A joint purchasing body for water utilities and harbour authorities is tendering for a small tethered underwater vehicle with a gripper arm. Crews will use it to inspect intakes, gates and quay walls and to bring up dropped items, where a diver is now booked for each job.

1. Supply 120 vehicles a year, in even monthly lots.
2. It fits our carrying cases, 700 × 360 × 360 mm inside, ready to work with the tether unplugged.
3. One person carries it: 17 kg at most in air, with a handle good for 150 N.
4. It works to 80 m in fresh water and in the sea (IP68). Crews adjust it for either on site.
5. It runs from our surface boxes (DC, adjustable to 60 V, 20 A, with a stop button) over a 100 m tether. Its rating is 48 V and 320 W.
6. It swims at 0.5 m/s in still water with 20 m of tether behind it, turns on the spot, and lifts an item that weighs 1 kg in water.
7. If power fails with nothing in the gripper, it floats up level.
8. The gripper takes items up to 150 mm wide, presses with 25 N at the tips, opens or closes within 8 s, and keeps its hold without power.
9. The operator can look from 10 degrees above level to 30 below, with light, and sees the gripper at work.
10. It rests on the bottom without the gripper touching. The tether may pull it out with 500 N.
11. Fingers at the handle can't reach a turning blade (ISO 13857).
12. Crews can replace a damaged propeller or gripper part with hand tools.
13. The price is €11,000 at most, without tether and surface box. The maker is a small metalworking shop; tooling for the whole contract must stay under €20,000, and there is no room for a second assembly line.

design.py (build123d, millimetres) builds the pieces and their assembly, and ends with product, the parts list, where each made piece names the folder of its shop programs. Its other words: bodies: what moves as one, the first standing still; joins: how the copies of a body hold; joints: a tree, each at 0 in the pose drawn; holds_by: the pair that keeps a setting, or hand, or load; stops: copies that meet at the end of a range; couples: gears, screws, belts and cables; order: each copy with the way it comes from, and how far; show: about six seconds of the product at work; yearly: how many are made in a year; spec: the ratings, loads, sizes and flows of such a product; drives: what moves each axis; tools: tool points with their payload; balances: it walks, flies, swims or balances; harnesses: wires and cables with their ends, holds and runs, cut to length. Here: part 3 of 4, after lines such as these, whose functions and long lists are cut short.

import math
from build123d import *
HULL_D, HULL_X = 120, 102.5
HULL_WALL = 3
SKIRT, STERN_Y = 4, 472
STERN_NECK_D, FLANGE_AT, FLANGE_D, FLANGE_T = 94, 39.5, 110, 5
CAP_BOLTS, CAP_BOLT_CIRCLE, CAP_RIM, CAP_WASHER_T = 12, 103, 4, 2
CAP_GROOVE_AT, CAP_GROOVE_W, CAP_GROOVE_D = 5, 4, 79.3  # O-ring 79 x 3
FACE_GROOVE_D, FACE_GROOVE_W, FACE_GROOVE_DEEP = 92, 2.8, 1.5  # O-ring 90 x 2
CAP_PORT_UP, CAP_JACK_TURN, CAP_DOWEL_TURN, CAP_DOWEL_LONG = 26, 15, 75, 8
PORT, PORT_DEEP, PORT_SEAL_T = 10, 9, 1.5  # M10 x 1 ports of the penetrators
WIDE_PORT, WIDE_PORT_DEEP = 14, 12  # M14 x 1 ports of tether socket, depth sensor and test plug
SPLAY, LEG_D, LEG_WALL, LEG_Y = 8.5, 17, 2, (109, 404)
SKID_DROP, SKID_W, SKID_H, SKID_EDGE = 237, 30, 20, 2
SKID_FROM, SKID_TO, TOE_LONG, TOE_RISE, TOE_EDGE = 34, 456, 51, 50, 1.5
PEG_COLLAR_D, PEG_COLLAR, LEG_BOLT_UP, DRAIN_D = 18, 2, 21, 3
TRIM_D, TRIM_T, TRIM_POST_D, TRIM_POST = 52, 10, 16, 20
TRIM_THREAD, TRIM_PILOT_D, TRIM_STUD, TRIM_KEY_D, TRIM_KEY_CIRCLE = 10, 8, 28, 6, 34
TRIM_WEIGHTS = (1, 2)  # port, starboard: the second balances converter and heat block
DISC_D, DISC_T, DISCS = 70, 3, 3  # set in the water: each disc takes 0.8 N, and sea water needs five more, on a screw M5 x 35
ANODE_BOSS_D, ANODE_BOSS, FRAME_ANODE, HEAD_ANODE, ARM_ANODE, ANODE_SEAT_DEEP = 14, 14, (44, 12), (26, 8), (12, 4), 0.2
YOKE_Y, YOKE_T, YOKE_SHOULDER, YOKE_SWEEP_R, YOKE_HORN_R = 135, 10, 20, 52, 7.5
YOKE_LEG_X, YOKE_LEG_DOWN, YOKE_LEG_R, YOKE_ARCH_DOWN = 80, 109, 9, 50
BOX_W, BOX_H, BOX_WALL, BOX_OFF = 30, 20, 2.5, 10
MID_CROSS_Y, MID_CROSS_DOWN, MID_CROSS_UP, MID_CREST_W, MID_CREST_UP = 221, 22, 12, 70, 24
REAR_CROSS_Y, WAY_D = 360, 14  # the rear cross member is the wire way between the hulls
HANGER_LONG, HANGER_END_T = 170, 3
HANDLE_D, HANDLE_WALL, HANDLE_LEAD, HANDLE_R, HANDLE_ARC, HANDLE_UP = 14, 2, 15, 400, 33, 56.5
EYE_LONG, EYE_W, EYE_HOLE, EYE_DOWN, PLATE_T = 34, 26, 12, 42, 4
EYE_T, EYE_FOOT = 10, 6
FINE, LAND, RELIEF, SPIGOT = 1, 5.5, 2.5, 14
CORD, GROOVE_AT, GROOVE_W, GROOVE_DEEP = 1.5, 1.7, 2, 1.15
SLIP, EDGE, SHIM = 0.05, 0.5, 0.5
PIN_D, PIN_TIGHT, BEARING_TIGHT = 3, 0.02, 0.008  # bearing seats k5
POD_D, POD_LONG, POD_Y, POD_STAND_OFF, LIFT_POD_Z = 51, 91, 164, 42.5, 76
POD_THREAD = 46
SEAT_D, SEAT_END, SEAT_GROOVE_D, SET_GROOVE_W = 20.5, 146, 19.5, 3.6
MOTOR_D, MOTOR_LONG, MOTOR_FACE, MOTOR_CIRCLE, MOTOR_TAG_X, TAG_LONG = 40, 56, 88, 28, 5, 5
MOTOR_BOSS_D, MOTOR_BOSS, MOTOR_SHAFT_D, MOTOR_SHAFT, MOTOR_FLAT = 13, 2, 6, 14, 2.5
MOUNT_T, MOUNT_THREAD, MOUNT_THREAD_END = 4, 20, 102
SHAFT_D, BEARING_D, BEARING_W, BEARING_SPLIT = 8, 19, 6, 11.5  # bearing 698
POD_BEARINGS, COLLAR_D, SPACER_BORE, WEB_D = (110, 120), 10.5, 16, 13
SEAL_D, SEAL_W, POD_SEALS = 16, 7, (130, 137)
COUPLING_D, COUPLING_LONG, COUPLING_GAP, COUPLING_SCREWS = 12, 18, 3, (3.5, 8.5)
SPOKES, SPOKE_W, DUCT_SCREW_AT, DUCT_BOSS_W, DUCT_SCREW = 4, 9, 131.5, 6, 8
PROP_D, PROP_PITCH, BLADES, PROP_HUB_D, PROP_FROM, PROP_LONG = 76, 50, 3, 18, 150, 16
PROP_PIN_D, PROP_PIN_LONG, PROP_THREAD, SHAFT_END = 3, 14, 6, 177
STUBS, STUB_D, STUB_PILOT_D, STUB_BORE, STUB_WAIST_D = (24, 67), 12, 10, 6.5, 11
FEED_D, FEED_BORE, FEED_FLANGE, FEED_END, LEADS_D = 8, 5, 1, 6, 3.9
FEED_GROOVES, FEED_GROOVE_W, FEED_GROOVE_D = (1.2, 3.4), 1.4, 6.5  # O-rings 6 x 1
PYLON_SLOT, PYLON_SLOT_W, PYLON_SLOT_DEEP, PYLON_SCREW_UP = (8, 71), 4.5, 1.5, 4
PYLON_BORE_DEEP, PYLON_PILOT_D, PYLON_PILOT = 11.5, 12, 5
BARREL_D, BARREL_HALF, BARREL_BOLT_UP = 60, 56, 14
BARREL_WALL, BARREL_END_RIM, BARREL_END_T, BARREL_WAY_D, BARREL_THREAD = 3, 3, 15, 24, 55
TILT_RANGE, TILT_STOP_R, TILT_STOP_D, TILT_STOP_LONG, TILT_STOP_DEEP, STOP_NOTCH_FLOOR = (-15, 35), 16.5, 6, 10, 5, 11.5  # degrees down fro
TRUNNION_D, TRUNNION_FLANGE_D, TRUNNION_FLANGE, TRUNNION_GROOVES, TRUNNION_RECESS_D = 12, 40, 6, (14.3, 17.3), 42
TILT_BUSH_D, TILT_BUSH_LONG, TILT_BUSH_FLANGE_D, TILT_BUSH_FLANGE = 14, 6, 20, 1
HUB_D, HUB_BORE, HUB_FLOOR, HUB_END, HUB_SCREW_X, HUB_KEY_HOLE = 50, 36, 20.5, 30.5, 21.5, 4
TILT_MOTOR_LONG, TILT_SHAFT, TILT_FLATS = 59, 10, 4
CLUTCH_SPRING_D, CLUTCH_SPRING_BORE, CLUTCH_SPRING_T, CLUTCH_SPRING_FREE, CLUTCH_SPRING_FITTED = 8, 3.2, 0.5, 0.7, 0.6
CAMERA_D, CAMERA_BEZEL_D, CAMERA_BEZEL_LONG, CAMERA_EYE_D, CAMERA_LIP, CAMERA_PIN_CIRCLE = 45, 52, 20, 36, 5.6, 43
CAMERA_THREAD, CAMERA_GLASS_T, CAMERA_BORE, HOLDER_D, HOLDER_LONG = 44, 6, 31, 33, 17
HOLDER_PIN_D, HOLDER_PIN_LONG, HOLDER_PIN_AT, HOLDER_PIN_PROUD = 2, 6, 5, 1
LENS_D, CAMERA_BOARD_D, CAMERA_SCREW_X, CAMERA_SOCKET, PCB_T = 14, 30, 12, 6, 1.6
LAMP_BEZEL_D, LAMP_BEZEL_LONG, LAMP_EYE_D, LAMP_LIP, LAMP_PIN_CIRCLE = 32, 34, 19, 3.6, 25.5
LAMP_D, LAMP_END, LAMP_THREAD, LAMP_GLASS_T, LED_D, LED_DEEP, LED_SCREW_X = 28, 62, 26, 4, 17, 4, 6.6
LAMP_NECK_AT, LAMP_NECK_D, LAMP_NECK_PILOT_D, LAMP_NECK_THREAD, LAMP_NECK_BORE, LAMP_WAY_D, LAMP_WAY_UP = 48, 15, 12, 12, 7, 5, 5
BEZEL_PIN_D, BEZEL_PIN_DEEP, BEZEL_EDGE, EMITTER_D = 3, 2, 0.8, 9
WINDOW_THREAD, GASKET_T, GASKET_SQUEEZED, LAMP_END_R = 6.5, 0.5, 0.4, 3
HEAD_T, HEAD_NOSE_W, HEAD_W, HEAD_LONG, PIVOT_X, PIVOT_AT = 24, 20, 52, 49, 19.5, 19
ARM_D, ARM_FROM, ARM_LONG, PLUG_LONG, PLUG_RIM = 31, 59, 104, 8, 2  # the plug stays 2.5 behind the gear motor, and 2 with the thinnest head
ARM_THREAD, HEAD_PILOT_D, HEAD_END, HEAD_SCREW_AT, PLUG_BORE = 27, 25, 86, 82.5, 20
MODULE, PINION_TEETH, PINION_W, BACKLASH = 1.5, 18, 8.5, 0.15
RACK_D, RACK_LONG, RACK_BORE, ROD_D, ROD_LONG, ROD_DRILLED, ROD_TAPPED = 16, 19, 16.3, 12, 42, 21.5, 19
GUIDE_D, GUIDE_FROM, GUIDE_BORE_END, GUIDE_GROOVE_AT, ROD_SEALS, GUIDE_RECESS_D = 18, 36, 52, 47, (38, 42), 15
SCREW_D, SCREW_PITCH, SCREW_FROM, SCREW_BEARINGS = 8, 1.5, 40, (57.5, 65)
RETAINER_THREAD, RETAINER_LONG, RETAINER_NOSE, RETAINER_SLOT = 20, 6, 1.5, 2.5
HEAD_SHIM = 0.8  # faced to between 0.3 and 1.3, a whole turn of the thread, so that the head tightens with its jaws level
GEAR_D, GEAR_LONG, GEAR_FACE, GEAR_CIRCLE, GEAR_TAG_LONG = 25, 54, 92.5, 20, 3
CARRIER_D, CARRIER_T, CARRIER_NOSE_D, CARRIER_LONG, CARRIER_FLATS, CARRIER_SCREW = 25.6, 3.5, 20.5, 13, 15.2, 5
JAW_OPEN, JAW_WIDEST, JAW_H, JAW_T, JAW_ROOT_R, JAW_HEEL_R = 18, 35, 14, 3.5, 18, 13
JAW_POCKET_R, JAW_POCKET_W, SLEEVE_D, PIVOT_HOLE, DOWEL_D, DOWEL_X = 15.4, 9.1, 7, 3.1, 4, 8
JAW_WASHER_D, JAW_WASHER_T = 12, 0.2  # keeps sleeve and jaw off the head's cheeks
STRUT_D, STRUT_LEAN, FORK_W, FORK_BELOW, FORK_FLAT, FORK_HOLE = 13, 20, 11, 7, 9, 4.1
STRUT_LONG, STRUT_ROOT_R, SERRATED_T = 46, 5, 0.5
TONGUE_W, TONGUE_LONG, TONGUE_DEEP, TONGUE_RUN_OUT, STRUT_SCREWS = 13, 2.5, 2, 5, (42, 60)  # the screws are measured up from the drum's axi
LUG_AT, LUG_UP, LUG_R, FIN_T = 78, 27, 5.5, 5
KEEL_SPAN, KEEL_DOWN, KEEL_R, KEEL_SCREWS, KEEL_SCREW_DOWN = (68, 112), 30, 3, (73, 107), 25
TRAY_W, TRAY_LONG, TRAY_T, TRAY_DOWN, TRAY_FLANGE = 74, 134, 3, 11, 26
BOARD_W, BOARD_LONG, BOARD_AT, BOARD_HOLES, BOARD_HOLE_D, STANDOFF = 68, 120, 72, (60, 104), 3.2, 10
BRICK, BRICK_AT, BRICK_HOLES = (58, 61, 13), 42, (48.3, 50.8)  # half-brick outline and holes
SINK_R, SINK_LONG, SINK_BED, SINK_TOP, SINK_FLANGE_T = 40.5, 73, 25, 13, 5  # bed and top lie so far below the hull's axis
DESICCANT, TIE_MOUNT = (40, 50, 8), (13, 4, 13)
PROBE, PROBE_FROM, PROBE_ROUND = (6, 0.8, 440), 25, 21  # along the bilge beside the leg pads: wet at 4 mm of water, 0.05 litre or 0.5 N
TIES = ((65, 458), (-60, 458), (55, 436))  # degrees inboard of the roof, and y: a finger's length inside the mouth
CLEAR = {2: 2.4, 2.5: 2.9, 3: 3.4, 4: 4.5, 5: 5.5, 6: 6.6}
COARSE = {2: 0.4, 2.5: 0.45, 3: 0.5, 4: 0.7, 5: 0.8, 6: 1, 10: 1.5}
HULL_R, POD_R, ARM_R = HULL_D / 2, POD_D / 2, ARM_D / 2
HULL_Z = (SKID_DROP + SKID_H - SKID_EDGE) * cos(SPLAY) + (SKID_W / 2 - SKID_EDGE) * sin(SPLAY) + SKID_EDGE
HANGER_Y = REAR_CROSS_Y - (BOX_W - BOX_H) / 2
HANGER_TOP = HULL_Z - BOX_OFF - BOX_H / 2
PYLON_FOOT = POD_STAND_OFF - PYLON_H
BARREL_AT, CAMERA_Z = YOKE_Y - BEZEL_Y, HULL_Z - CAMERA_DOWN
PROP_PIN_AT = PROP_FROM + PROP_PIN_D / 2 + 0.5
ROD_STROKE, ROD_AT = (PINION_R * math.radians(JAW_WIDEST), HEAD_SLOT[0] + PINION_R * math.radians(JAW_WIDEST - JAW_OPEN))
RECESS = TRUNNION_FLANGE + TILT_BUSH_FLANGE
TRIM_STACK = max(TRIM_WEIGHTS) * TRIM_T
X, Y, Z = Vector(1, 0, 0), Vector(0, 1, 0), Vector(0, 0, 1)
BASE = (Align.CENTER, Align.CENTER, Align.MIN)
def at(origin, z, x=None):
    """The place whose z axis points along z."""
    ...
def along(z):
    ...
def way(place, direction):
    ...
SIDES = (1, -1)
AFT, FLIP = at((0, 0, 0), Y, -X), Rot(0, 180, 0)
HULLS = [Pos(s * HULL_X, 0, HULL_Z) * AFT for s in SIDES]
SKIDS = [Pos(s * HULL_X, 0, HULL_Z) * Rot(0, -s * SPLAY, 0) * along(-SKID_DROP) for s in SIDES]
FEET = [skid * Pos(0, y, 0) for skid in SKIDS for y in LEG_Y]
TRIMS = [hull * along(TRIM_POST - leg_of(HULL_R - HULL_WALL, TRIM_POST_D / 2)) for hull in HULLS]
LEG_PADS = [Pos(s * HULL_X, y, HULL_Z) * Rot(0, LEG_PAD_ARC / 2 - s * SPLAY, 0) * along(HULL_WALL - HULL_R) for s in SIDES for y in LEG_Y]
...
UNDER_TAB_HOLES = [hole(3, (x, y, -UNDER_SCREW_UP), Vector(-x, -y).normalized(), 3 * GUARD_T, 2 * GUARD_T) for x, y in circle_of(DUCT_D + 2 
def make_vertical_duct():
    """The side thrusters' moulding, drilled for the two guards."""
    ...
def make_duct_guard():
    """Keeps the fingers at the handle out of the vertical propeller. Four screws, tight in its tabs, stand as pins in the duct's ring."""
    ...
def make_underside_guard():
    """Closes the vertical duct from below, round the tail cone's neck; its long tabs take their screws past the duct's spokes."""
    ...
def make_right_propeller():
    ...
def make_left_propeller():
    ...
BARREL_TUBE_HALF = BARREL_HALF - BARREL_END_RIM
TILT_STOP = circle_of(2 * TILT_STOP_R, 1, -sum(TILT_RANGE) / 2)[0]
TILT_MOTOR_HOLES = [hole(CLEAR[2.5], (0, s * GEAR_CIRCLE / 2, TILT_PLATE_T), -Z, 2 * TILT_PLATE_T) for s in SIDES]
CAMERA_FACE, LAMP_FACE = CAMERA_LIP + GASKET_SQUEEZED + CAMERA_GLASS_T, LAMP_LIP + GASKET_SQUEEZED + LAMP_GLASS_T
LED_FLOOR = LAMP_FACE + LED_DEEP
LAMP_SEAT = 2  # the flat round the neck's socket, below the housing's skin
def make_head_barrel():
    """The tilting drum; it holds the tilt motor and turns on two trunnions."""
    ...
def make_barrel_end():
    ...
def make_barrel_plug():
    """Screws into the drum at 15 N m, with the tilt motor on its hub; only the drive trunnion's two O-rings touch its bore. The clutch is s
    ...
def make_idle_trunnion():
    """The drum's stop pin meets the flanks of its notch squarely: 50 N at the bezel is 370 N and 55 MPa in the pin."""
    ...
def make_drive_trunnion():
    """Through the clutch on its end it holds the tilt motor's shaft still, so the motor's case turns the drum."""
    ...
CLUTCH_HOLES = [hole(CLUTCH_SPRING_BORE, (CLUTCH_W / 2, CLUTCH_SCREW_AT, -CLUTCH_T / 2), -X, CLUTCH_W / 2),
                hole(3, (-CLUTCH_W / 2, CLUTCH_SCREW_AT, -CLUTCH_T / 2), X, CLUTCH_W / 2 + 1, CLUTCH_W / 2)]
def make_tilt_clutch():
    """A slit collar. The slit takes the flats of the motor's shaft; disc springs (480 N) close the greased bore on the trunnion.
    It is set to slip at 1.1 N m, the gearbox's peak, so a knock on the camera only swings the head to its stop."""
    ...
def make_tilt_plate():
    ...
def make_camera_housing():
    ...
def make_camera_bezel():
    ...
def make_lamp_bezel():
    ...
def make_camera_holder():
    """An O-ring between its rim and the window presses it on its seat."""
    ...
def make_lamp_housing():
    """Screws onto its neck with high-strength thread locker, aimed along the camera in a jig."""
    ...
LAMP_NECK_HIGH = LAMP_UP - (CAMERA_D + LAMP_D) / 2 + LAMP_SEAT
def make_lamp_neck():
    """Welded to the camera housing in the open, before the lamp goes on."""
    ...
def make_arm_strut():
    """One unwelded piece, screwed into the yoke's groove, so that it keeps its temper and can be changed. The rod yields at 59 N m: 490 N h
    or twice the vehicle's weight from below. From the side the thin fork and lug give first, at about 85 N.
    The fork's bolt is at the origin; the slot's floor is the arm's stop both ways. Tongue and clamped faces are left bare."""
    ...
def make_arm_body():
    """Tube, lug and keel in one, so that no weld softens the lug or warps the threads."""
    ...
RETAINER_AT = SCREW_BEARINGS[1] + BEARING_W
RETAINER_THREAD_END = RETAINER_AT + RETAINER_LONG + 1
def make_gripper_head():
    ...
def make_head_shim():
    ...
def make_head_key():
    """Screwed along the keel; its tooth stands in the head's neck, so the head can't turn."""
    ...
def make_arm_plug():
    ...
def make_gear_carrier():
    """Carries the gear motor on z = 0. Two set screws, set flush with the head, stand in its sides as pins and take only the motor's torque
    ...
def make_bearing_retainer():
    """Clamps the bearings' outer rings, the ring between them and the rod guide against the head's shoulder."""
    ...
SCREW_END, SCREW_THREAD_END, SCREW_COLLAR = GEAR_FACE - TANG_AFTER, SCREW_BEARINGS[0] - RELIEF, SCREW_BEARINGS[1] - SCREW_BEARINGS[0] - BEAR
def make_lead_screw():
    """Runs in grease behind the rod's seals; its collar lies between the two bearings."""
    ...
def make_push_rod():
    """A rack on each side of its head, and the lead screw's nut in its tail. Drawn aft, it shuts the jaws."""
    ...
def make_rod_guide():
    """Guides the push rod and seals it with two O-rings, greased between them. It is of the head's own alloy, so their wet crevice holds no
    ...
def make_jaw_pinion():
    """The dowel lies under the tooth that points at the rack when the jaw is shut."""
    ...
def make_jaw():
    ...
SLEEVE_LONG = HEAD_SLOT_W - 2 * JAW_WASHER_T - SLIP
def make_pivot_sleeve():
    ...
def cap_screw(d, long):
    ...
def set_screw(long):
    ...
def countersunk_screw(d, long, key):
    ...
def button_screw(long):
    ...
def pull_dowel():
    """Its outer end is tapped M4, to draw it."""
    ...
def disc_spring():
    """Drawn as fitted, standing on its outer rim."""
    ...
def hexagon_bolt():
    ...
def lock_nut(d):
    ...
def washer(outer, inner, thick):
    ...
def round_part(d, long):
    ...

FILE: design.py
def o_ring(bore, cord):
    with BuildPart() as part:
        Torus((bore + cord) / 2, cord / 2)
    return part.part


def lip_seal(shaft, wide):
    """Its back is on z = 0; the lip opens toward the water at +z."""
    r, outer = shaft / 2, SEAL_D / 2
    with BuildPart() as seal:
        revolve(outline((r + 1, 0), (outer, 0), (outer, wide), (outer - 1, wide), (outer - 1, 1.8), (r + 1.6, 1.8), (r + 1.4, wide - 0.5), (r + 0.8, wide - 0.5), (r, 0.75 * wide), (r, 0.65 * wide)), Axis.Z)
    return seal.part


def spring_washer():
    with BuildPart() as part:
        extrude(ring(5.6, 3.1), 1)
        with Locations(Location((2.8, 0, 0.5), (30, 0, 0))):
            Box(2.8, 0.2, 4, mode=Mode.SUBTRACT)
    return part.part


BONDED = {PORT: (16, 12.6, 10.7), WIDE_PORT: (22, 17.3, 14.7)}  # bonded seals: outside, inside the steel, inside the lip


def seal_ring(size):
    return washer(*BONDED[size][:2], PORT_SEAL_T)


def seal_lip(size):
    """Drawn free: it stands proud of its steel ring on both sides."""
    web, bore, t, proud = BONDED[size][1] / 2, BONDED[size][2] / 2, PORT_SEAL_T, 0.22
    half = [(bore, 0.3 * t), (bore + (web - bore) / 4, -proud), ((bore + web) / 2, -proud), (web, 0)]
    with BuildPart() as lip:
        revolve(outline(*half, *[(r, t - z) for r, z in reversed(half)]), Axis.Z)
    return lip.part


def tilt_bush():
    with BuildPart() as bush:
        rod(TILT_BUSH_FLANGE_D, 0, TILT_BUSH_FLANGE)
        rod(TILT_BUSH_D, TILT_BUSH_FLANGE - TILT_BUSH_LONG, 0)
        chamfer(bush.edges().sort_by(Axis.Z)[0], 0.3)
        Hole(TRUNNION_D / 2 + SLIP / 2)
        chamfer(bush.edges().group_by(Axis.Z)[-1].sort_by(SortBy.RADIUS)[0], EDGE)
    return bush.part


# ---- Bought units
def motor_case(d, long, circle, screw, tags=SIDES, tag_long=GEAR_TAG_LONG):
    with BuildPart() as case:
        rod(d, -long, 0)
        fillet(case.edges().sort_by(Axis.Z)[0], 2)
        rod(MOTOR_BOSS_D - SLIP, 0, MOTOR_BOSS)
        rod(MOTOR_SHAFT_D + 0.1, -10, MOTOR_BOSS, Mode.SUBTRACT)
        drill(hole(screw, (0, s * circle / 2, 0), -Z, 6) for s in SIDES)
        with Locations(*[(s * MOTOR_TAG_X, 0, -long - tag_long) for s in tags]):
            Box(2.8, 0.5, tag_long, align=BASE)
    return case.part


def motor_shaft():
    with BuildPart() as shaft:
        rod(MOTOR_SHAFT_D - 0.02, -10, MOTOR_SHAFT)
        with Locations((MOTOR_FLAT + MOTOR_SHAFT_D / 2, 0, MOTOR_BOSS + 1)):
            Box(MOTOR_SHAFT_D, MOTOR_SHAFT_D, MOTOR_SHAFT, align=BASE, mode=Mode.SUBTRACT)
    return shaft.part


def tilt_shaft():
    with BuildPart() as shaft:
        rod(MOTOR_SHAFT_D - 0.02, -10, TILT_SHAFT)
        with Locations(*[(s * (TILT_FLATS + MOTOR_SHAFT_D) / 2, 0, MOTOR_BOSS + EDGE) for s in SIDES]):
            Box(MOTOR_SHAFT_D, MOTOR_SHAFT_D, TILT_SHAFT, align=BASE, mode=Mode.SUBTRACT)
    return shaft.part


CABLE_D, FITTING_THREAD, PENETRATOR_HIGH = 5, 8, 13
GLAND_RUBBER_D, GLAND_RUBBER_AT, GLAND_RUBBER_LONG = 8.5, 1, 4


def penetrator():
    with BuildPart() as part:
        rod(11, 0, PENETRATOR_HIGH)
        fillet(part.edges().sort_by(Axis.Z)[-1], 2.5)
        rod(PORT, -FITTING_THREAD, 0)
        extrude(hexagon(16), 4)
        extrude(hexagon(12, 5), 5)
        Hole(CABLE_D / 2)
        rod(GLAND_RUBBER_D, GLAND_RUBBER_AT, GLAND_RUBBER_AT + GLAND_RUBBER_LONG, Mode.SUBTRACT)
    return part.part


def test_plug():
    with BuildPart() as plug:
        rod(22, 0, 3)
        rod(WIDE_PORT, 1 - WIDE_PORT_DEEP, 0)
        extrude(hexagon(6, 3), -6, mode=Mode.SUBTRACT)
    return plug.part


def depth_sensor():
    with BuildPart() as sensor:
        extrude(hexagon(22), 8)
        rod(WIDE_PORT, 1 - WIDE_PORT_DEEP, 0)
        rod(4, 5, 8, Mode.SUBTRACT)
    return sensor.part


def tether_socket():
    with BuildPart() as socket:
        rod(WIDE_PORT, 1 - WIDE_PORT_DEEP, 0)
        extrude(hexagon(22), 8)
        rod(19, 8, 30)
        chamfer(socket.edges().sort_by(Axis.Z)[-1], 1)
        rod(15, 20, 30, Mode.SUBTRACT)
        with Locations((0, 0, 20)), PolarLocations(4.5, 6):
            Cylinder(1, 7, align=BASE)
    return socket.part


def camera_module():
    """The board's front is on z = 0, the lens points to -z and the socket to +z."""
    with BuildPart() as camera:
        rod(LENS_D, 1 - HOLDER_LONG, 0)
        chamfer(camera.edges().sort_by(Axis.Z)[0], 1)
        rod(8, 1 - HOLDER_LONG, 2 - HOLDER_LONG, Mode.SUBTRACT)
        rod(CAMERA_BOARD_D, 0, PCB_T)
        Box(8, 4.5, PCB_T + CAMERA_SOCKET, align=BASE)
        drill(hole(CLEAR[2], (s * CAMERA_SCREW_X, 0, 0), Z, PCB_T) for s in SIDES)
    return camera.part


def led_plate():
    with BuildPart() as plate:
        rod(LED_D, 0, PCB_T)
        drill(hole(2.2, (s * LED_SCREW_X, 0, 0), Z, PCB_T) for s in SIDES)
    return plate.part


def converter():
    with BuildPart() as brick:
        Box(*BRICK, align=BASE)
        fillet(brick.edges().filter_by(Axis.Z), 2)
        drill(hole(3, (x, y, 0), Z, 7) for x, y in corners(BRICK_HOLES))
    return brick.part


def tie_mount():
    """Drawn about the hull's axis, stuck to its roof."""
    wall = HULL_R - HULL_WALL
    with BuildPart() as mount:
        with Locations((0, wall - TIE_MOUNT[1] / 2, 0)):
            Box(*TIE_MOUNT)
            Box(TIE_MOUNT[0], 1.4, 4, mode=Mode.SUBTRACT)
            Box(4, 1.4, TIE_MOUNT[2], mode=Mode.SUBTRACT)
        Cylinder(wall - 0.01, HULL_D, mode=Mode.INTERSECT)
    return mount.part


def leak_probe():
    with BuildPart() as strip:
        Box(*PROBE, align=BASE)
    return strip.part


def pad(size):
    with BuildPart() as part:
        Box(*size)
        fillet(part.edges(), 1)
    return part.part


if __name__ == "__main__":
    def copies(shape, places):
        return [place * shape for place in places]

    stub_places = [pod * at((0, PYLON_FOOT, z), Y, X) for pod in PODS for z in STUBS]
    bearing_places = [pod * along(z) for pod in PODS for z in POD_BEARINGS]
    inner_ring, outer_ring = washer(BEARING_SPLIT, SHAFT_D, BEARING_W), washer(BEARING_D, BEARING_SPLIT + 0.6, BEARING_W)
    toe_places = [skid * Pos(0, y, -SKID_H) * Rot(0, 0, turn) * Rot(TOE_RISE, 0, 0) for skid in SKIDS for y, turn in ((SKID_FROM, 180), (SKID_TO, 0))]
    fin = ARM * at((FIN_T / 2, 0, 0), -X, Z)
    ring_at = GROOVE_AT + GROOVE_W / 2
    feed_places = [place * along(PYLON_BORE_DEEP - FEED_FLANGE / 2) for place in stub_places[::2]]
    lamp_neck = CAMERA * at((0, CAMERA_D / 2, LAMP_NECK_AT), Y)
    arm_anodes = [fin * Pos(x, -KEEL_SCREW_DOWN, ANODE_SEAT_DEEP - ARM_ANODE[1]) for x in KEEL_SCREWS]
    strut_places = [at((0, YOKE_Y - YOKE_T / 2, CAMERA_Z + up), -Y, X) for up in STRUT_SCREWS]
    spring_pair = CLUTCH_SPRING_FITTED + CLUTCH_SPRING_T
    spring_stack = CLUTCH * at(CLUTCH_HOLES[0]["at"], X) * along(spring_pair)  # two nested pairs, rim to rim
    assembly = Compound(children=[
        HULLS[0] * make_port_hull_tube(),  # Port hull tube-1
        HULLS[1] * make_starboard_hull_tube(),  # Starboard hull tube-1
        *copies(make_nose_dome(), HULLS),  # Nose dome
        *copies(make_stern_ring(), [hull * along(STERN_Y) for hull in HULLS]),  # Stern ring
        at((0, YOKE_Y + YOKE_T / 2, HULL_Z), -Y, X) * make_yoke(),  # Yoke-1
        at((0, MID_CROSS_Y + YOKE_T / 2, HULL_Z), -Y, X) * make_middle_cross_member(),  # Middle cross member-1
        Pos(0, REAR_CROSS_Y, HULL_Z - BOX_OFF) * make_rear_cross_member(),  # Rear cross member-1
        Pos(0, HANGER_Y, HANGER_TOP) * make_hanger(),  # Hanger-1
        Pos(0, HANGER_Y, HANGER_TOP - HANGER_LONG - HANGER_END_T) * make_hanger_end(),  # Hanger end-1

        at((0, YOKE_Y + YOKE_T / 2, HULL_Z + HANDLE_UP), X, Y) * make_handle(),  # Handle-1
        DRAW_BOSS * make_draw_boss(),  # Draw boss-1
        at((-EYE_T / 2, HANGER_Y + BOX_H / 2, HULL_Z - EYE_DOWN), X, Y) * make_tether_eye(),  # Tether eye-1
        *copies(make_leg(), FEET),  # Leg
        *copies(make_leg_pad(), LEG_PADS),  # Leg pad
        *copies(make_pylon(), [pod * at((0, PYLON_FOOT, 0), Y, Z) for pod in PODS]),  # Pylon
        *copies(make_penetrator_boss(), BOSSES),  # Penetrator boss
        *copies(make_anode_boss(), ANODE_BOSSES),  # Anode boss
        ANODE_BOSSES[0] * along(ANODE_BOSS) * washer(FRAME_ANODE[0], CLEAR[5], FRAME_ANODE[1]),  # Frame anode-1
        ANODE_BOSSES[0] * along(ANODE_BOSS + FRAME_ANODE[1]) * cap_screw(5, 20),  # Frame anode screw-1
        ANODE_BOSSES[1] * along(ANODE_BOSS) * washer(HEAD_ANODE[0], CLEAR[5], HEAD_ANODE[1]),  # Head anode-1
        ANODE_BOSSES[1] * along(ANODE_BOSS + HEAD_ANODE[1]) * cap_screw(5, 16),  # Head anode screw-1

        *copies(make_skid_rail(), [skid * along(-SKID_H) for skid in SKIDS]),  # Skid rail
        *copies(make_ballast_bar(), [skid * along(-SKID_H) for skid in SKIDS]),  # Ballast bar
        *copies(make_skid_toe(), toe_places),  # Skid toe
        *copies(make_skid_peg(), FEET),  # Skid peg
        *copies(cap_screw(4, 8), [foot * at((s * LEG_D / 2, 0, LEG_BOLT_UP), X * s) for foot in FEET for s in SIDES]),  # Leg bolt
        *copies(make_trim_post(), TRIMS),  # Trim post
        *copies(make_trim_weight(), [post * along(k * TRIM_T) for post, count in zip(TRIMS, TRIM_WEIGHTS) for k in range(count)]),  # Trim weight
        *copies(make_trim_disc(), [DISC_SEAT * along(k * DISC_T) for k in range(DISCS)]),  # Trim disc
        DISC_SEAT * along(DISCS * DISC_T) * cap_screw(5, 20),  # Disc screw-1

        *copies(make_hull_cap(), CAPS),  # Hull cap
        *copies(round_part(PIN_D, CAP_DOWEL_LONG), [cap * Pos(*CAP_DOWEL, -FLANGE_T) for cap in CAPS]),  # Cap dowel
        *copies(o_ring(79, 3), [cap * along(-CAP_GROOVE_AT - CAP_GROOVE_W / 2) for cap in CAPS]),  # Cap bore O-ring
        *copies(o_ring(90, 2), [cap * along(FACE_GROOVE_DEEP / 2) for cap in CAPS]),  # Cap face O-ring
        *copies(washer(6, 3.2, CAP_WASHER_T), [place * along(CAP_RIM) for place in BOLTS[0] + BOLTS[1]]),  # Cap washer
        *copies(cap_screw(3, 16), [place * along(CAP_RIM + CAP_WASHER_T) for place in BOLTS[0] + BOLTS[1]]),  # Cap bolt
        *copies(lock_nut(3), [place * along(-FLANGE_T) * FLIP for place in BOLTS[0] + BOLTS[1]]),  # Cap nut
        *copies(make_tray(), TRAYS),  # Tray
        *copies(cap_screw(4, 10), [cap * at(each["at"] - Z * TRAY_T, -Z) for cap in CAPS for each in CAP_TRAY_HOLES]),  # Tray screw
        *copies(washer(STANDOFF_D, 3, STANDOFF), [board * Pos(x, y, -STANDOFF) for board in BOARDS for x, y in corners(BOARD_HOLES)]),  # Standoff
        BOARDS[0] * make_drive_board(),  # Drive board-1
        BOARDS[1] * make_control_board(),  # Control board-1
        *copies(cap_screw(3, 8), [board * Pos(x, y, PCB_T) for board in BOARDS for x, y in corners(BOARD_HOLES)]),  # Board screw
        SINK * make_heat_block(),  # Heat block-1
        *copies(cap_screw(4, 12), [SINK * at(each["at"] - Z * SINK_FLANGE_T, -Z) for each in SINK_HOLES]),  # Heat block screw
        CONVERTER * converter(),  # Converter-1
        *copies(cap_screw(3, 8), [SINK * at(seat, -Y) for seat in BRICK_SEATS]),  # Converter screw
        *copies(leak_probe(), PROBES),  # Leak probe
        *copies(tie_mount(), TIE_MOUNTS),  # Tie mount
        TRAYS[1] * Pos(0, -BRICK_AT, -DESICCANT[2] / 2) * pad(DESICCANT),  # Desiccant-1
        *copies(seal_ring(PORT), PORTS),  # Port seal
        *copies(seal_lip(PORT), PORTS),  # Port seal lip
        *copies(penetrator(), FITTINGS),  # Penetrator
        *copies(washer(GLAND_RUBBER_D, CABLE_D, GLAND_RUBBER_LONG), [place * along(GLAND_RUBBER_AT) for place in FITTINGS]),  # Penetrator seal
        *copies(seal_ring(WIDE_PORT), WIDE_PORTS),  # Wide port seal
        *copies(seal_lip(WIDE_PORT), WIDE_PORTS),  # Wide port seal lip
        TEST_PLUG * test_plug(),  # Test plug-1
        DEPTH_SENSOR * depth_sensor(),  # Depth sensor-1
        TETHER * tether_socket(),  # Tether socket-1

        *copies(make_pod_barrel(), PODS),  # Pod barrel
        *copies(make_pod_stub(), stub_places[::2]),  # Pod stub
        *copies(make_pod_post(), stub_places[1::2]),  # Pod post
        *copies(make_feedthrough(), feed_places),  # Feedthrough
        *copies(washer(FEED_BORE, LEADS_D, 2 * FEED_END), [place * along(-FEED_END) for place in feed_places]),  # Potting
        *copies(o_ring(6, 1), [place * along(s * (start + (FEED_FLANGE + FEED_GROOVE_W) / 2)) for place in feed_places for s in SIDES for start in FEED_GROOVES]),  # Feedthrough O-ring
        *copies(set_screw(5), [place * at((s * (STUB_WAIST_D / 2 + 5), 0, PYLON_SCREW_UP), X * s) for place in stub_places for s in SIDES]),  # Pylon screw
        *copies(make_pod_nose(), PODS),  # Pod nose
        *copies(make_tail_cone(), PODS),  # Tail cone
        *copies(o_ring(44.5, CORD), [pod * along(z) for pod in PODS for z in (ring_at, POD_LONG - ring_at)]),  # Pod O-ring
        *copies(motor_case(MOTOR_D, MOTOR_LONG, MOTOR_CIRCLE, 3, (-1, 0, 1), TAG_LONG), MOTORS),  # Thruster motor
        *copies(motor_shaft(), MOTORS),  # Thruster motor shaft
        *copies(make_motor_mount(), MOTORS),  # Motor mount
        *copies(countersunk_screw(3, 8, 2), [motor * Pos(0, s * MOTOR_CIRCLE / 2, MOUNT_T) for motor in MOTORS for s in SIDES]),  # Motor screw
        *copies(make_coupling(), [output * along(COUPLING_GAP) for output in OUTPUTS]),  # Coupling
        *copies(set_screw(3), [output * at((MOTOR_FLAT + 3, 0, COUPLING_GAP + z), X) for output in OUTPUTS for z in COUPLING_SCREWS]),  # Coupling screw
        *copies(make_propeller_shaft(), PODS),  # Propeller shaft
        *copies(inner_ring, bearing_places),  # Bearing inner ring
        *copies(outer_ring, bearing_places),  # Bearing outer ring
        *copies(make_bearing_spacer(), [pod * along(POD_BEARINGS[0] + BEARING_W) for pod in PODS]),  # Bearing spacer
        *copies(lip_seal(SHAFT_D, SEAL_W), [pod * along(z) for pod in PODS for z in POD_SEALS]),  # Shaft seal
        *copies(make_duct(), PODS[:2]),  # Duct
        PODS[2] * make_vertical_duct(),  # Vertical duct-1
        GUARD * make_duct_guard(),  # Duct guard-1
        UNDERSIDE * make_underside_guard(),  # Underside guard-1
        *copies(button_screw(5), [place * at(each["at"], -each["along"]) for place, holes in ((GUARD, GUARD_TAB_HOLES), (UNDERSIDE, UNDER_TAB_HOLES)) for each in holes]),  # Guard screw
        *copies(washer(7, 3.2, 0.5), [pod * at(each["at"], -each["along"]) for pod in PODS for each in DUCT_HOLES]),  # Duct washer
        *copies(cap_screw(3, DUCT_SCREW), [pod * at((s * (SEAT_GROOVE_D / 2 + DUCT_SCREW), 0, DUCT_SCREW_AT), X * s) for pod in PODS for s in SIDES]),  # Duct screw
        *copies(round_part(PROP_PIN_D, PROP_PIN_LONG), [pod * at((-PROP_PIN_LONG / 2, 0, PROP_PIN_AT), X) for pod in PODS]),  # Drive pin
        *copies(make_right_propeller(), [pod * along(PROP_FROM) for pod in PODS[1:]]),  # Right propeller
        PODS[0] * along(PROP_FROM) * make_left_propeller(),  # Left propeller-1
        *copies(washer(12, 6.4, 1.6), [pod * along(PROP_FROM + PROP_LONG) for pod in PODS]),  # Propeller washer
        *copies(lock_nut(6), [pod * along(PROP_FROM + PROP_LONG + 1.6) for pod in PODS]),  # Propeller nut

        BARREL * make_head_barrel(),  # Head barrel-1
        IDLE_END * make_barrel_end(),  # Barrel end-1
        IDLE_END * Pos(*TILT_STOP, -RECESS - TILT_STOP_DEEP) * round_part(TILT_STOP_D, TILT_STOP_LONG),  # Tilt stop pin-1
        IDLE_END * make_idle_trunnion(),  # Idle trunnion-1
        DRIVE_END * make_barrel_plug(),  # Barrel plug-1
        DRIVE_END * along(-BARREL_END_RIM - ring_at) * o_ring(53, CORD),  # Barrel O-ring-1
        DRIVE_END * make_drive_trunnion(),  # Drive trunnion-1
        *copies(o_ring(9.5, CORD), [DRIVE_END * along(-start - GROOVE_W / 2) for start in TRUNNION_GROOVES]),  # Trunnion O-ring
        *copies(tilt_bush(), [end * along(-RECESS) for end in (IDLE_END, DRIVE_END)]),  # Tilt bush
        CLUTCH * make_tilt_clutch(),  # Tilt clutch-1
        *copies(disc_spring(), [spring_stack * Rot(0, turn, 0) * along(k * CLUTCH_SPRING_T) for turn, k in ((180, 1), (180, 0), (0, 0), (0, 1))]),  # Clutch disc spring
        spring_stack * along(spring_pair) * cap_screw(3, 18),  # Clutch screw-1
        TILT_MOTOR * make_tilt_plate(),  # Tilt plate-1
        *copies(cap_screw(3, 8), [TILT_MOTOR * Pos(s * HUB_SCREW_X, 0, 0) * FLIP for s in SIDES]),  # Tilt plate screw
        TILT_MOTOR * motor_case(GEAR_D, TILT_MOTOR_LONG, GEAR_CIRCLE, 2.5),  # Tilt motor-1
        TILT_MOTOR * tilt_shaft(),  # Tilt motor shaft-1
        *copies(countersunk_screw(2.5, 8, 1.5), [TILT_MOTOR * Pos(each["at"]) for each in TILT_MOTOR_HOLES]),  # Tilt motor screw
        *copies(hexagon_bolt(), [at((s * YOKE_LEG_X, YOKE_Y, CAMERA_Z + up * BARREL_BOLT_UP), X * s, Z) for s in SIDES for up in SIDES]),  # Yoke bolt
        *copies(washer(10, 5.1, SHIM), [at((s * BARREL_HALF, YOKE_Y, CAMERA_Z + up * BARREL_BOLT_UP), X * s, Z) for s in SIDES for up in SIDES]),  # Yoke shim
        *copies(pull_dowel(), [at((s * YOKE_LEG_X, YOKE_Y, CAMERA_Z), X * s, Z) for s in SIDES]),  # Yoke dowel
        CAMERA * make_camera_housing(),  # Camera housing-1
        CAMERA * along(CAMERA_FACE) * make_camera_holder(),  # Camera holder-1
        CAMERA * at((0, HOLDER_D / 2 + HOLDER_PIN_PROUD, CAMERA_FACE + HOLDER_PIN_AT), -Y) * round_part(HOLDER_PIN_D, HOLDER_PIN_LONG),  # Holder pin-1
        CAMERA * along(CAMERA_FACE + HOLDER_LONG) * camera_module(),  # Camera-1
        *copies(cap_screw(2, 6), [CAMERA * Pos(s * CAMERA_SCREW_X, 0, CAMERA_FACE + HOLDER_LONG + PCB_T) for s in SIDES]),  # Camera screw
        CAMERA * along(CAMERA_FACE + GROOVE_DEEP / 2) * o_ring(38, CORD),  # Camera O-ring-1
        CAMERA * along(CAMERA_FACE + GROOVE_DEEP / 2) * o_ring(29.5, CORD),  # Holder O-ring-1
        CAMERA * along(CAMERA_FACE - CAMERA_GLASS_T) * round_part(CAMERA_THREAD - 2, CAMERA_GLASS_T),  # Camera window-1
        CAMERA * along(CAMERA_LIP) * washer(CAMERA_THREAD - 2, CAMERA_EYE_D, GASKET_T),  # Camera gasket-1
        CAMERA * make_camera_bezel(),  # Camera bezel-1
        lamp_neck * make_lamp_neck(),  # Lamp neck-1
        lamp_neck * along(LAMP_NECK_HIGH + ring_at) * o_ring(10.5, CORD),  # Neck O-ring-1
        LAMP * make_lamp_housing(),  # Lamp housing-1
        LAMP * along(LED_FLOOR) * FLIP * led_plate(),  # LED plate-1
        LAMP * along(LED_FLOOR - PCB_T) * FLIP * round_part(EMITTER_D, 1.5),  # LED emitter-1
        *copies(cap_screw(2, 6), [LAMP * Pos(s * LED_SCREW_X, 0, LED_FLOOR - PCB_T) * FLIP for s in SIDES]),  # LED screw
        LAMP * along(LAMP_FACE + GROOVE_DEEP / 2) * o_ring(20, CORD),  # Lamp O-ring-1
        LAMP * along(LAMP_FACE - LAMP_GLASS_T) * round_part(LAMP_THREAD - 2, LAMP_GLASS_T),  # Lamp window-1
        LAMP * along(LAMP_LIP) * washer(LAMP_THREAD - 2, LAMP_EYE_D + 1, GASKET_T),  # Lamp gasket-1
        LAMP * make_lamp_bezel(),  # Lamp bezel-1
        STRUT * make_arm_strut(),  # Arm strut-1
        *copies(washer(12, 6.4, 1.6), strut_places),  # Strut washer
        *copies(cap_screw(6, 20), [place * along(1.6) for place in strut_places]),  # Strut screw
        *copies(washer(10, 4.3, SERRATED_T), [STRUT * at((s * FIN_T / 2, 0, 0), X * s) for s in SIDES]),  # Serrated washer
        *copies(washer(9, 4.3, 0.8), [STRUT * at((s * FORK_W / 2, 0, 0), X * s) for s in SIDES]),  # Fork washer
        STRUT * at((FORK_W / 2 + 0.8, 0, 0), X) * cap_screw(4, 20),  # Fork bolt-1
        STRUT * at((-FORK_W / 2 - 0.8, 0, 0), -X) * lock_nut(4),  # Fork nut-1

        ARM * along(ARM_FROM) * make_arm_body(),  # Arm body-1
        fin * along(FIN_T) * make_head_key(),  # Head key-1
        *copies(washer(ARM_ANODE[0], CLEAR[3], ARM_ANODE[1]), arm_anodes),  # Anode
        *copies(cap_screw(3, 18), [fin * Pos(x, -KEEL_SCREW_DOWN, FIN_T + PLATE_T) for x in KEEL_SCREWS]),  # Anode screw
        *copies(lock_nut(3), [place * FLIP for place in arm_anodes]),  # Anode nut
        ARM * make_gripper_head(),  # Gripper head-1
        ARM * along(ARM_FROM - HEAD_SHIM) * make_head_shim(),  # Head shim-1
        ARM * along(ARM_FROM + ARM_LONG) * make_arm_plug(),  # Arm plug-1
        *copies(o_ring(25.5, CORD), [ARM * along(ARM_FROM + z) for z in (ring_at, ARM_LONG - ring_at)]),  # Arm O-ring
        ARM * along(ROD_AT) * make_push_rod(),  # Push rod-1
        ARM * make_rod_guide(),  # Rod guide-1
        ARM * along(GUIDE_GROOVE_AT + GROOVE_W / 2) * o_ring(15.5, CORD),  # Guide O-ring-1
        *copies(o_ring(11.6, CORD), [ARM * along(start + GROOVE_W / 2) for start in ROD_SEALS]),  # Rod O-ring
        ARM * make_lead_screw(),  # Lead screw-1
        *copies(inner_ring, [ARM * along(z) for z in SCREW_BEARINGS]),  # Screw bearing inner ring
        *copies(outer_ring, [ARM * along(z) for z in SCREW_BEARINGS]),  # Screw bearing outer ring
        ARM * along(SCREW_BEARINGS[0] + BEARING_W) * washer(BEARING_D - SLIP, WEB_D, SCREW_COLLAR),  # Support ring-1
        ARM * along(RETAINER_AT) * make_bearing_retainer(),  # Bearing retainer-1
        GEAR * make_gear_carrier(),  # Gear carrier-1
        *copies(set_screw(CARRIER_SCREW), [ARM * at((s * HEAD_PILOT_D / 2, 0, HEAD_SCREW_AT), X * s) for s in SIDES]),  # Carrier screw
        GEAR * motor_case(GEAR_D, GEAR_LONG, GEAR_CIRCLE, 2.5),  # Gear motor-1
        GEAR * motor_shaft(),  # Gear motor shaft-1
        *copies(cap_screw(2.5, 8), [GEAR * Pos(0, s * GEAR_CIRCLE / 2, CARRIER_T) for s in SIDES]),  # Gear motor screw
        *copies(make_jaw(), JAWS),  # Jaw
        *copies(make_jaw_pinion(), [jaw * along(-PINION_W / 2) for jaw in JAWS]),  # Jaw pinion
        *copies(round_part(DOWEL_D, JAW_H), [jaw * Pos(-DOWEL_X, 0, -JAW_H / 2) for jaw in JAWS]),  # Jaw dowel
        *copies(make_pivot_sleeve(), PIVOTS),  # Pivot sleeve
        *copies(washer(JAW_WASHER_D, 3.2, JAW_WASHER_T), [pivot * Rot(0, turn, 0) * along(SLEEVE_LONG / 2) for pivot in PIVOTS for turn in (0, 180)]),  # Jaw washer
        *copies(spring_washer(), [ARM * at((-s * PIVOT_X, HEAD_T / 2, PIVOT_AT), Y) for s in SIDES]),  # Pivot washer
        *copies(cap_screw(3, 25), [ARM * at((-s * PIVOT_X, HEAD_T / 2 + 1, PIVOT_AT), Y) for s in SIDES]),  # Pivot screw
    ])

ALLOY, SHEET_ALLOY, STAINLESS, MARINE, BRONZE = "aluminium 6061-T6", "aluminium 5052-H32", "stainless steel 304", "stainless steel 316", "phosphor bronze"
YELLOW, BLACK, ANODISED, BRIGHT = "#f0bc00 paint", "#141414 paint", "#161616 anodised", "stainless steel"


def made(material, finish, *names):
    return {name: {"folder": name.lower().replace(" ", "_"), "material": material, "finish": finish} for name in names}


def standard(name, *names):
    return {each: {"bought": name, "material": MARINE, "finish": BRIGHT} for each in names}


def unit(name, material, finish, grams, *threads):
    return {"bought": name, "material": material, "finish": finish, "grams": grams, **({"threads": list(threads)} if threads else {})}


def thread(male, d, start, end, pitch=FINE, x=0, y=0):
    return {"male": male, "d": d, "pitch": pitch, "from": [x, y, start], "to": [x, y, end]}


def some(name, first, last=None):
    return [f"{name}-{k}" for k in range(first, (last or first) + 1)]


def share(name, n, count):
    """The copies that belong to the n-th of several like sub-assemblies."""
    return some(name, (n - 1) * count + 1, n * count)


def put(names, direction=None, travel=0):
    step = {"put": [names] if isinstance(names, str) else names}
    return {**step, "from": list(direction), "travel": travel} if travel else step


def group(name, *steps):
    return {"group": name, "steps": list(steps)}


THRUSTER_MOTOR = "brushless motor 40 x 56 mm, iron core, 14 poles, 100 W frame (EC-i 40 size), 24 V, 3000 rpm, 0.2 N m at 3.5 A"
GEAR_MOTOR = "planetary gear motor 25 mm, 24 V, 60 rpm, 0.5 N m at 0.36 A"
TILT_GEAR_MOTOR = "planetary gear motor 25 mm, 12 V, 6 rpm, 1 N m at 0.22 A, shaft with two flats"
LED = "COB LED lamp module 17 mm, white, 9 V, 3 W, pads at the back"
SCREW_BEARING = "angular contact ball bearing 719/8 AC, 8 x 19 x 6"  # a pair, face to face
PORT_SEAL, WIDE_PORT_SEAL = "bonded seal M10, 10.7 x 16 x 1.5, nitrile, 400 bar", "bonded seal M14, 14.7 x 22 x 1.5, nitrile, 400 bar"
GLAND = "subsea cable gland M10 x 1 for 5 mm cable, 300 m"
# Screws without a lock nut, motor mounts, trim weights, bearing retainer and barrel plug go in with medium thread locker.
pieces = {
    **made(ALLOY, YELLOW, "Port hull tube", "Starboard hull tube", "Stern ring", "Yoke", "Middle cross member", "Rear cross member", "Hanger", "Hanger end", "Handle",
           "Draw boss", "Tether eye", "Leg", "Pylon", "Penetrator boss", "Anode boss", "Hull cap", "Pod barrel", "Pod stub", "Pod post", "Tail cone",
           "Head barrel", "Barrel end", "Camera housing", "Lamp neck", "Lamp housing", "Arm strut"),
    **made(SHEET_ALLOY, YELLOW, "Nose dome"),
    **made(SHEET_ALLOY, "aluminium", "Tray", "Leg pad"),
    **made(ALLOY, "aluminium", "Pod nose", "Motor mount", "Bearing spacer", "Gear carrier", "Trim post", "Barrel plug", "Tilt plate", "Feedthrough", "Heat block"),
    **made("mild steel S235", "zinc steel", "Trim weight"),
    **made(STAINLESS, BRIGHT, "Ballast bar"),
    **made(ALLOY, ANODISED, "Arm body", "Gripper head", "Head shim", "Head key", "Arm plug", "Rod guide"),
    **made(MARINE, BLACK, "Skid rail", "Skid toe", "Skid peg", "Trim disc"),
    **made(MARINE, YELLOW, "Duct guard", "Underside guard"),

    **made(MARINE, BRIGHT, "Propeller shaft", "Camera bezel", "Lamp bezel", "Idle trunnion", "Drive trunnion", "Push rod", "Jaw"),
    **made(BRONZE, "bronze", "Jaw pinion", "Pivot sleeve", "Lead screw", "Tilt clutch"),
    **made("brass C360", "brass", "Coupling", "Bearing retainer"),
    **made("PA6-GF30", "#141414 plastic", "Duct", "Vertical duct"),
    **made("PA12", "#1c1c1e plastic", "Right propeller", "Left propeller"),
    **made("acetal (POM)", "black plastic", "Camera holder"),
    **made("FR4", "green", "Drive board", "Control board"),
    **standard("ISO4762 M6x20", "Strut screw"),
    **standard("ISO4762 M5x20", "Disc screw", "Frame anode screw"),
    **standard("ISO4762 M5x16", "Head anode screw"),
    **standard("ISO4762 M4x20", "Fork bolt"),
    **standard("ISO4762 M4x12", "Heat block screw"),
    **standard("ISO4762 M4x10", "Tray screw"),
    **standard("ISO4762 M4x8", "Leg bolt"),
    **standard("ISO4762 M3x25", "Pivot screw"),
    **standard("ISO4762 M3x18", "Clutch screw"),
    **standard("ISO4762 M3x16", "Cap bolt"),
    **standard("ISO4762 M3x8", "Board screw", "Converter screw", "Duct screw", "Tilt plate screw"),
    **standard("ISO4762 M2.5x8", "Gear motor screw"),
    **standard("ISO4762 M2x6", "Camera screw", "LED screw"),
    **standard("ISO10642 M3x8", "Motor screw"),
    **standard("ISO10642 M2.5x8", "Tilt motor screw"),
    **standard("ISO7380 M3x5", "Guard screw"),
    **standard("ISO4026 M3x5", "Pylon screw", "Carrier screw"),
    **standard("ISO4026 M3x3", "Coupling screw"),
    **standard("ISO10511 M3", "Cap nut", "Anode nut"),
    **standard("ISO10511 M4", "Fork nut"),
    **standard("ISO7040 M6", "Propeller nut"),
    **standard("ISO7089 M6", "Propeller washer", "Strut washer"),
    **standard("ISO7089 M4", "Fork washer"),
    **standard("ISO7089 M3", "Duct washer"),
    **standard("ISO2338 3x14", "Drive pin"),
    **standard("ISO2338 4x14", "Jaw dowel"),
    **standard("ISO2338 6x10", "Tilt stop pin"),
    **standard("ISO2338 3x8", "Cap dowel"),
    **standard("ISO2338 2x6", "Holder pin"),
    **standard("STANDOFF M3x10", "Standoff"),
    "Yoke bolt": {"bought": "ISO4017 M5x30", "material": MARINE, "finish": YELLOW},
    "Anode screw": {"bought": "ISO4762 M3x18", "material": MARINE, "finish": "blackened steel"},
    "Bearing inner ring": {"bought": "BEARING 698"},
    "Bearing outer ring": {"bought": "BEARING 698"},
    "Screw bearing inner ring": unit(SCREW_BEARING, "bearing steel 100Cr6", "steel", 2),
    "Screw bearing outer ring": unit(SCREW_BEARING, "bearing steel 100Cr6", "steel", 5),
    "Support ring": unit("support ring 13 x 19 x 1.5, ground, DIN 988", "spring steel", "steel", 1.8),
    "Yoke shim": unit("shim ring 5 x 10 x 0.5, stainless, DIN 988", MARINE, BRIGHT, 0.2),
    "Yoke dowel": unit("dowel pin 6 m6 x 30 with internal thread, ISO 8733", MARINE, BRIGHT, 5.8),
    "Clutch disc spring": unit(f"disc spring 8 x 3.2 x 0.5, free height {CLUTCH_SPRING_FREE}, 240 N at {CLUTCH_SPRING_FITTED}", "spring steel", "blackened steel", 0.17),
    "Jaw washer": unit("insulating shim washer 3.2 x 12 x 0.2", "PET", "black plastic", 0.03),
    "Serrated washer": unit("serrated lock washer 4.3 x 10 x 0.5, hard stainless, teeth on both faces", "stainless spring steel 301", BRIGHT, 0.2),
    "Pivot washer": unit("spring lock washer M3, DIN 7980, square section, 3.1 x 5.6 x 1", MARINE, BRIGHT, 0.1),
    "Camera gasket": unit("flat gasket 36 x 42 x 0.5", "rubber NBR", "black rubber", 0.2),
    "Lamp gasket": unit("flat gasket 20 x 24 x 0.5", "rubber NBR", "black rubber", 0.1),
    "Tilt bush": unit("flanged plain bush 12 x 14 x 6, flange 20, bearing plastic for use under water", "PPS-GF40", "dark grey plastic", 0.7),
    # Each wire is bared and soldered solid inside the epoxy, so no water creeps along its strands. The resin between the wires is left undrawn
    "Potting": unit("epoxy potting resin, poured", "epoxy resin", "black plastic", 0.2),
    **{f"{name} O-ring": {"bought": f"ORING {size}", "material": "rubber NBR"} for name, size in
       (("Cap bore", "79x3"), ("Cap face", "90x2"), ("Feedthrough", "6x1"), ("Pod", "44.5x1.5"), ("Barrel", "53x1.5"), ("Trunnion", "9.5x1.5"), ("Camera", "38x1.5"),
        ("Holder", "29.5x1.5"), ("Neck", "10.5x1.5"), ("Lamp", "20x1.5"), ("Arm", "25.5x1.5"), ("Guide", "15.5x1.5"), ("Rod", "11.6x1.5"))},
    "Shaft seal": unit("rotary shaft seal 8 x 16 x 7, pressure type, 10 bar", "rubber FKM", "black rubber", 2),
    "Port seal": unit(PORT_SEAL, MARINE, BRIGHT, 0.9),
    "Port seal lip": unit(PORT_SEAL, "rubber NBR", "black rubber", 0.1),
    "Wide port seal": unit(WIDE_PORT_SEAL, MARINE, BRIGHT, 1.7),
    "Wide port seal lip": unit(WIDE_PORT_SEAL, "rubber NBR", "black rubber", 0.1),
    "Thruster motor": unit(THRUSTER_MOTOR, "steel", "zinc steel", 384, *[thread(False, 3, 0, -6, 0.5, y=s * MOTOR_CIRCLE / 2) for s in SIDES]),
    "Thruster motor shaft": unit(THRUSTER_MOTOR, "steel", "steel", 6),
    "Gear motor": unit(GEAR_MOTOR, "steel", "zinc steel", 125, *[thread(False, 2.5, 0, -6, 0.45, y=s * GEAR_CIRCLE / 2) for s in SIDES]),
    "Gear motor shaft": unit(GEAR_MOTOR, "steel", "steel", 5),
    "Tilt motor": unit(TILT_GEAR_MOTOR, "steel", "zinc steel", 130, *[thread(False, 2.5, 0, -6, 0.45, y=s * GEAR_CIRCLE / 2) for s in SIDES]),
    "Tilt motor shaft": unit(TILT_GEAR_MOTOR, "steel", "steel", 4),
    "Converter": unit("isolated DC-DC converter, half brick with leads, 48 V to 24 V, 25 A, input 36 to 75 V, efficiency 90 % or more", "aluminium", "black plastic", 120, *[thread(False, 3, 0, 7, 0.5, x, y) for x, y in corners(BRICK_HOLES)]),
    "Leak probe": unit("self-adhesive leak probe strip 6 x 440 with leads", "FR4", "blue plastic", 4),
    "Cap washer": unit("insulating washer 3.2 x 6 x 2", "PA6", "#d8c070 plastic", 0.05),
    "Tie mount": unit("self-adhesive cable tie mount 13 x 13", "ABS", "white plastic", 0.5),
    "Desiccant": unit("self-adhesive silica gel pack", "PET", "white plastic", 15),
    "Penetrator": unit(GLAND, "aluminium", "#3a2410 anodised", 6, thread(True, PORT, 0, -FITTING_THREAD)),
    "Penetrator seal": unit(GLAND, "rubber FKM", "black rubber", 0.3),
    "Test plug": unit("vacuum test plug M14 x 1, collar 22, hexagon socket 6", MARINE, BRIGHT, 20, thread(True, WIDE_PORT, 0, 1 - WIDE_PORT_DEEP)),
    "Depth sensor": unit("depth sensor 30 bar, I2C, 5 V, M14 x 1, with leads", MARINE, BRIGHT, 35, thread(True, WIDE_PORT, 0, 1 - WIDE_PORT_DEEP)),
    "Tether socket": unit("subsea bulkhead connector, 6 pins, 10 A, M14 x 1, with leads", MARINE, BRIGHT, 60, thread(True, WIDE_PORT, 0, 1 - WIDE_PORT_DEEP)),
    "Camera": unit("board camera 1080p AHD, 30 mm round, M12 lens 2.8 mm, 12 V", "FR4", "#101828 plastic", 12),
    "Camera window": unit("borosilicate glass window 42 x 6", "glass", "clear", 19),
    "Lamp window": unit("borosilicate glass window 24 x 4", "glass", "clear", 4),
    "LED plate": unit(LED, "aluminium", "white paint", 1),
    "LED emitter": unit(LED, "ceramic", "#ffe100 plastic", 0.2),
    "Anode": unit("zinc disc anode 12 x 4", "zinc", "zinc", 3),
    "Frame anode": unit("zinc disc anode 44 x 12", "zinc", "zinc", 125),
    "Head anode": unit("zinc disc anode 26 x 8", "zinc", "zinc", 30),
}
for name, threads in {
    "Pod barrel": [thread(False, POD_THREAD, LAND + 1, SPIGOT + 1), thread(False, POD_THREAD, POD_LONG - LAND - 1, POD_LONG - SPIGOT - 1)],
    "Pod nose": [thread(True, POD_THREAD, LAND + RELIEF, SPIGOT)],
    "Tail cone": [thread(True, POD_THREAD, POD_LONG - LAND - RELIEF, POD_LONG - SPIGOT), thread(False, MOUNT_THREAD, TAIL_ROOM_END, MOUNT_THREAD_END + 1)],
    "Motor mount": [thread(True, MOUNT_THREAD, MOUNT_T + RELIEF, MOUNT_THREAD_END - MOTOR_FACE)],
    "Camera housing": [thread(True, CAMERA_THREAD, CAMERA_FACE + GROOVE_DEEP, CAMERA_FACE + WINDOW_THREAD)],
    "Camera bezel": [thread(False, CAMERA_THREAD, CAMERA_FACE, CAMERA_BEZEL_LONG)],
    "Head barrel": [thread(False, BARREL_THREAD, BARREL_TUBE_HALF - LAND - 1, BARREL_TUBE_HALF - SPIGOT - 1)],
    "Barrel plug": [thread(True, BARREL_THREAD, -BARREL_END_RIM - LAND - RELIEF, -BARREL_END_RIM - SPIGOT)],
    "Lamp neck": [thread(True, LAMP_NECK_THREAD, LAMP_NECK_HIGH + LAND + RELIEF, LAMP_NECK_HIGH + SPIGOT)],
    "Lamp housing": [thread(True, LAMP_THREAD, LAMP_FACE + GROOVE_DEEP, LAMP_FACE + WINDOW_THREAD),
                     {"male": False, "d": LAMP_NECK_THREAD, "pitch": FINE,
                      **{end: [0, LAMP_SEAT - LAMP_D / 2 + deep, LAMP_NECK_AT] for end, deep in (("from", LAND + 0.5), ("to", SPIGOT + 2))}}],
    "Lamp bezel": [thread(False, LAMP_THREAD, LAMP_FACE, LAMP_FACE + WINDOW_THREAD + 1)],
    "Arm body": [thread(False, ARM_THREAD, LAND + 1, SPIGOT + 1), thread(False, ARM_THREAD, ARM_LONG - LAND - 1, ARM_LONG - SPIGOT - 1)],
    "Gripper head": [thread(True, ARM_THREAD, ARM_FROM + LAND + RELIEF, ARM_FROM + SPIGOT), thread(False, RETAINER_THREAD, RETAINER_THREAD_END, RETAINER_AT)],
    "Bearing retainer": [thread(True, RETAINER_THREAD, RETAINER_LONG, 0)],
    "Lead screw": [thread(True, SCREW_D, SCREW_THREAD_END, SCREW_FROM, SCREW_PITCH)],
    "Push rod": [thread(False, SCREW_D, ROD_LONG, ROD_LONG - ROD_TAPPED, SCREW_PITCH)],
    "Trim post": [thread(True, TRIM_THREAD, RELIEF, TRIM_STACK + 1, COARSE[TRIM_THREAD])],
    "Trim weight": [thread(False, TRIM_THREAD, TRIM_T, 0, COARSE[TRIM_THREAD])],
    "Arm plug": [thread(True, ARM_THREAD, -LAND - RELIEF, -SPIGOT)],
}.items():
    pieces[name]["threads"] = threads

HULL_TUBES, THRUSTERS = ("Port hull tube-1", "Starboard hull tube-1"), ("port", "starboard", "vertical")
PROPELLERS = ("Left propeller-1", "Right propeller-1", "Right propeller-2")
DUCTS = ("Duct-1", "Duct-2", "@guarded duct")
ARM_AFT, ARM_UP = way(ARM, Z), way(ARM, Y)

bodies = {
    "frame": ["Port hull tube-1"],
    **{f"{name} rotor": [PROPELLERS[n - 1], *share("Bearing inner ring", n, 2), *share("Coupling screw", n, 2), *[f"{piece}-{n}" for piece in
       ("Thruster motor shaft", "Coupling", "Propeller shaft", "Drive pin", "Propeller washer", "Propeller nut")]] for n, name in enumerate(THRUSTERS, 1)},
    "camera head": [*[f"{piece}-1" for piece in
                    ("Head barrel", "Barrel end", "Barrel plug", "Barrel O-ring", "Tilt stop pin", "Tilt plate", "Tilt motor", "Head anode", "Head anode screw",
                     "Camera housing", "Camera holder", "Holder pin", "Camera", "Camera O-ring", "Holder O-ring", "Camera window", "Camera gasket", "Camera bezel",
                     "Lamp neck", "Neck O-ring", "Lamp housing", "LED plate", "LED emitter", "Lamp O-ring", "Lamp window", "Lamp gasket", "Lamp bezel")],
                    *[f"{piece}-{n}" for n in (1, 2) for piece in ("Tilt bush", "Tilt plate screw", "Tilt motor screw", "Camera screw", "LED screw")],
                    "Anode boss-2", "Penetrator boss-3", "Port seal-3", "Port seal lip-3", "Penetrator-3", "Penetrator seal-3"],
    "arm": ["Arm body-1", "Gripper head-1", "Head shim-1", "Head key-1", "Arm plug-1", "Rod guide-1", "Guide O-ring-1", "Support ring-1", "Bearing retainer-1", "Gear carrier-1", "Gear motor-1",
            "Port seal-4", "Port seal lip-4", "Penetrator-4", "Penetrator seal-4", *[f"{piece}-{n}" for n in (1, 2) for piece in
            ("Anode", "Anode screw", "Anode nut", "Arm O-ring", "Rod O-ring", "Carrier screw", "Gear motor screw", "Pivot sleeve", "Pivot washer", "Pivot screw", "Screw bearing outer ring")],
            *some("Jaw washer", 1, 4)],
    "lead screw": ["Lead screw-1", "Coupling-4", *share("Coupling screw", 4, 2), "Gear motor shaft-1", *some("Screw bearing inner ring", 1, 2)],
    "push rod": ["Push rod-1"],
    **{f"{name} jaw": [f"Jaw-{n}", f"Jaw pinion-{n}", f"Jaw dowel-{n}"] for n, name in enumerate(THRUSTERS[:2], 1)},
}

# All welds are TIG.
welds = [
    *[(tube, other) for n, tube in enumerate(HULL_TUBES, 1) for other in
      (f"Nose dome-{n}", f"Stern ring-{n}", f"Pylon-{n}", f"Penetrator boss-{n}", *share("Leg", n, 2), *share("Leg pad", n, 2),
       "Yoke-1", "Middle cross member-1", "Rear cross member-1")],
    *[("Rear cross member-1", other) for other in ("Hanger-1", "Draw boss-1", "Handle-1")],
    *[("Hanger-1", other) for other in ("Hanger end-1", "Pylon-3", "Tether eye-1")],
    *[("Yoke-1", other) for other in ("Handle-1", "Anode boss-1")],
    *[(f"Nose dome-{n}", f"Trim post-{n}") for n in (1, 2)],
    *[(f"Skid rail-{n}", other) for n in (1, 2) for other in (f"Ballast bar-{n}", *share("Skid toe", n, 2), *share("Skid peg", n, 2))],
    *[(f"Pod barrel-{n}", f"{foot}-{n}") for n in (1, 2, 3) for foot in ("Pod stub", "Pod post")],
    *[("Head barrel-1", other) for other in ("Barrel end-1", "Camera housing-1", "Penetrator boss-3", "Anode boss-2")],
    ("Lamp neck-1", "Camera housing-1"),
]
presses = [
    *[(standoff, f"Tray-{n}") for n in (1, 2) for standoff in share("Standoff", n, 4)],
    *[(f"Cap dowel-{n}", f"Stern ring-{n}") for n in (1, 2)],
    *[(other, f"Propeller shaft-{n}") for n in (1, 2, 3) for other in (*share("Bearing inner ring", n, 2), f"Drive pin-{n}")],
    *[(seal, f"Tail cone-{n}") for n in (1, 2, 3) for seal in share("Shaft seal", n, 2)],
    ("Tilt bush-1", "Barrel end-1"), ("Tilt stop pin-1", "Barrel end-1"), ("Tilt bush-2", "Barrel plug-1"), ("Holder pin-1", "Camera holder-1"),
    *[(dowel, "Yoke-1") for dowel in some("Yoke dowel", 1, 2)],
    *[(inner, "Lead screw-1") for inner in some("Screw bearing inner ring", 1, 2)],
    *[(f"Jaw dowel-{n}", f"{other}-{n}") for n in (1, 2) for other in ("Jaw", "Jaw pinion")],
]
joins = [
    *[[*pair, "weld"] for pair in welds], *[[*pair, "press"] for pair in presses], ["Tilt clutch-1", "Drive trunnion-1", "clamp"],
    *[[f"Potting-{n}", f"Feedthrough-{n}", "glue"] for n in (1, 2, 3)],
    *[[f"Leak probe-{n}", tube, "glue"] for n, tube in enumerate(HULL_TUBES, 1)], ["Desiccant-1", "Tray-2", "glue"],
    *[[f"Tie mount-{n}", tube, "glue"] for n, tube in enumerate(len(TIES) * HULL_TUBES, 1)],
]


def bearing(k, name="Bearing"):
    return [f"{name} inner ring-{k}", f"{name} outer ring-{k}"]


def port_steps(n):
    """A bonded seal, then the gland."""
    out = way(PORTS[n - 1], Z)
    return [put([f"Port seal-{n}", f"Port seal lip-{n}"], out, 10), put([f"Penetrator-{n}", f"Penetrator seal-{n}"], out, 12)]
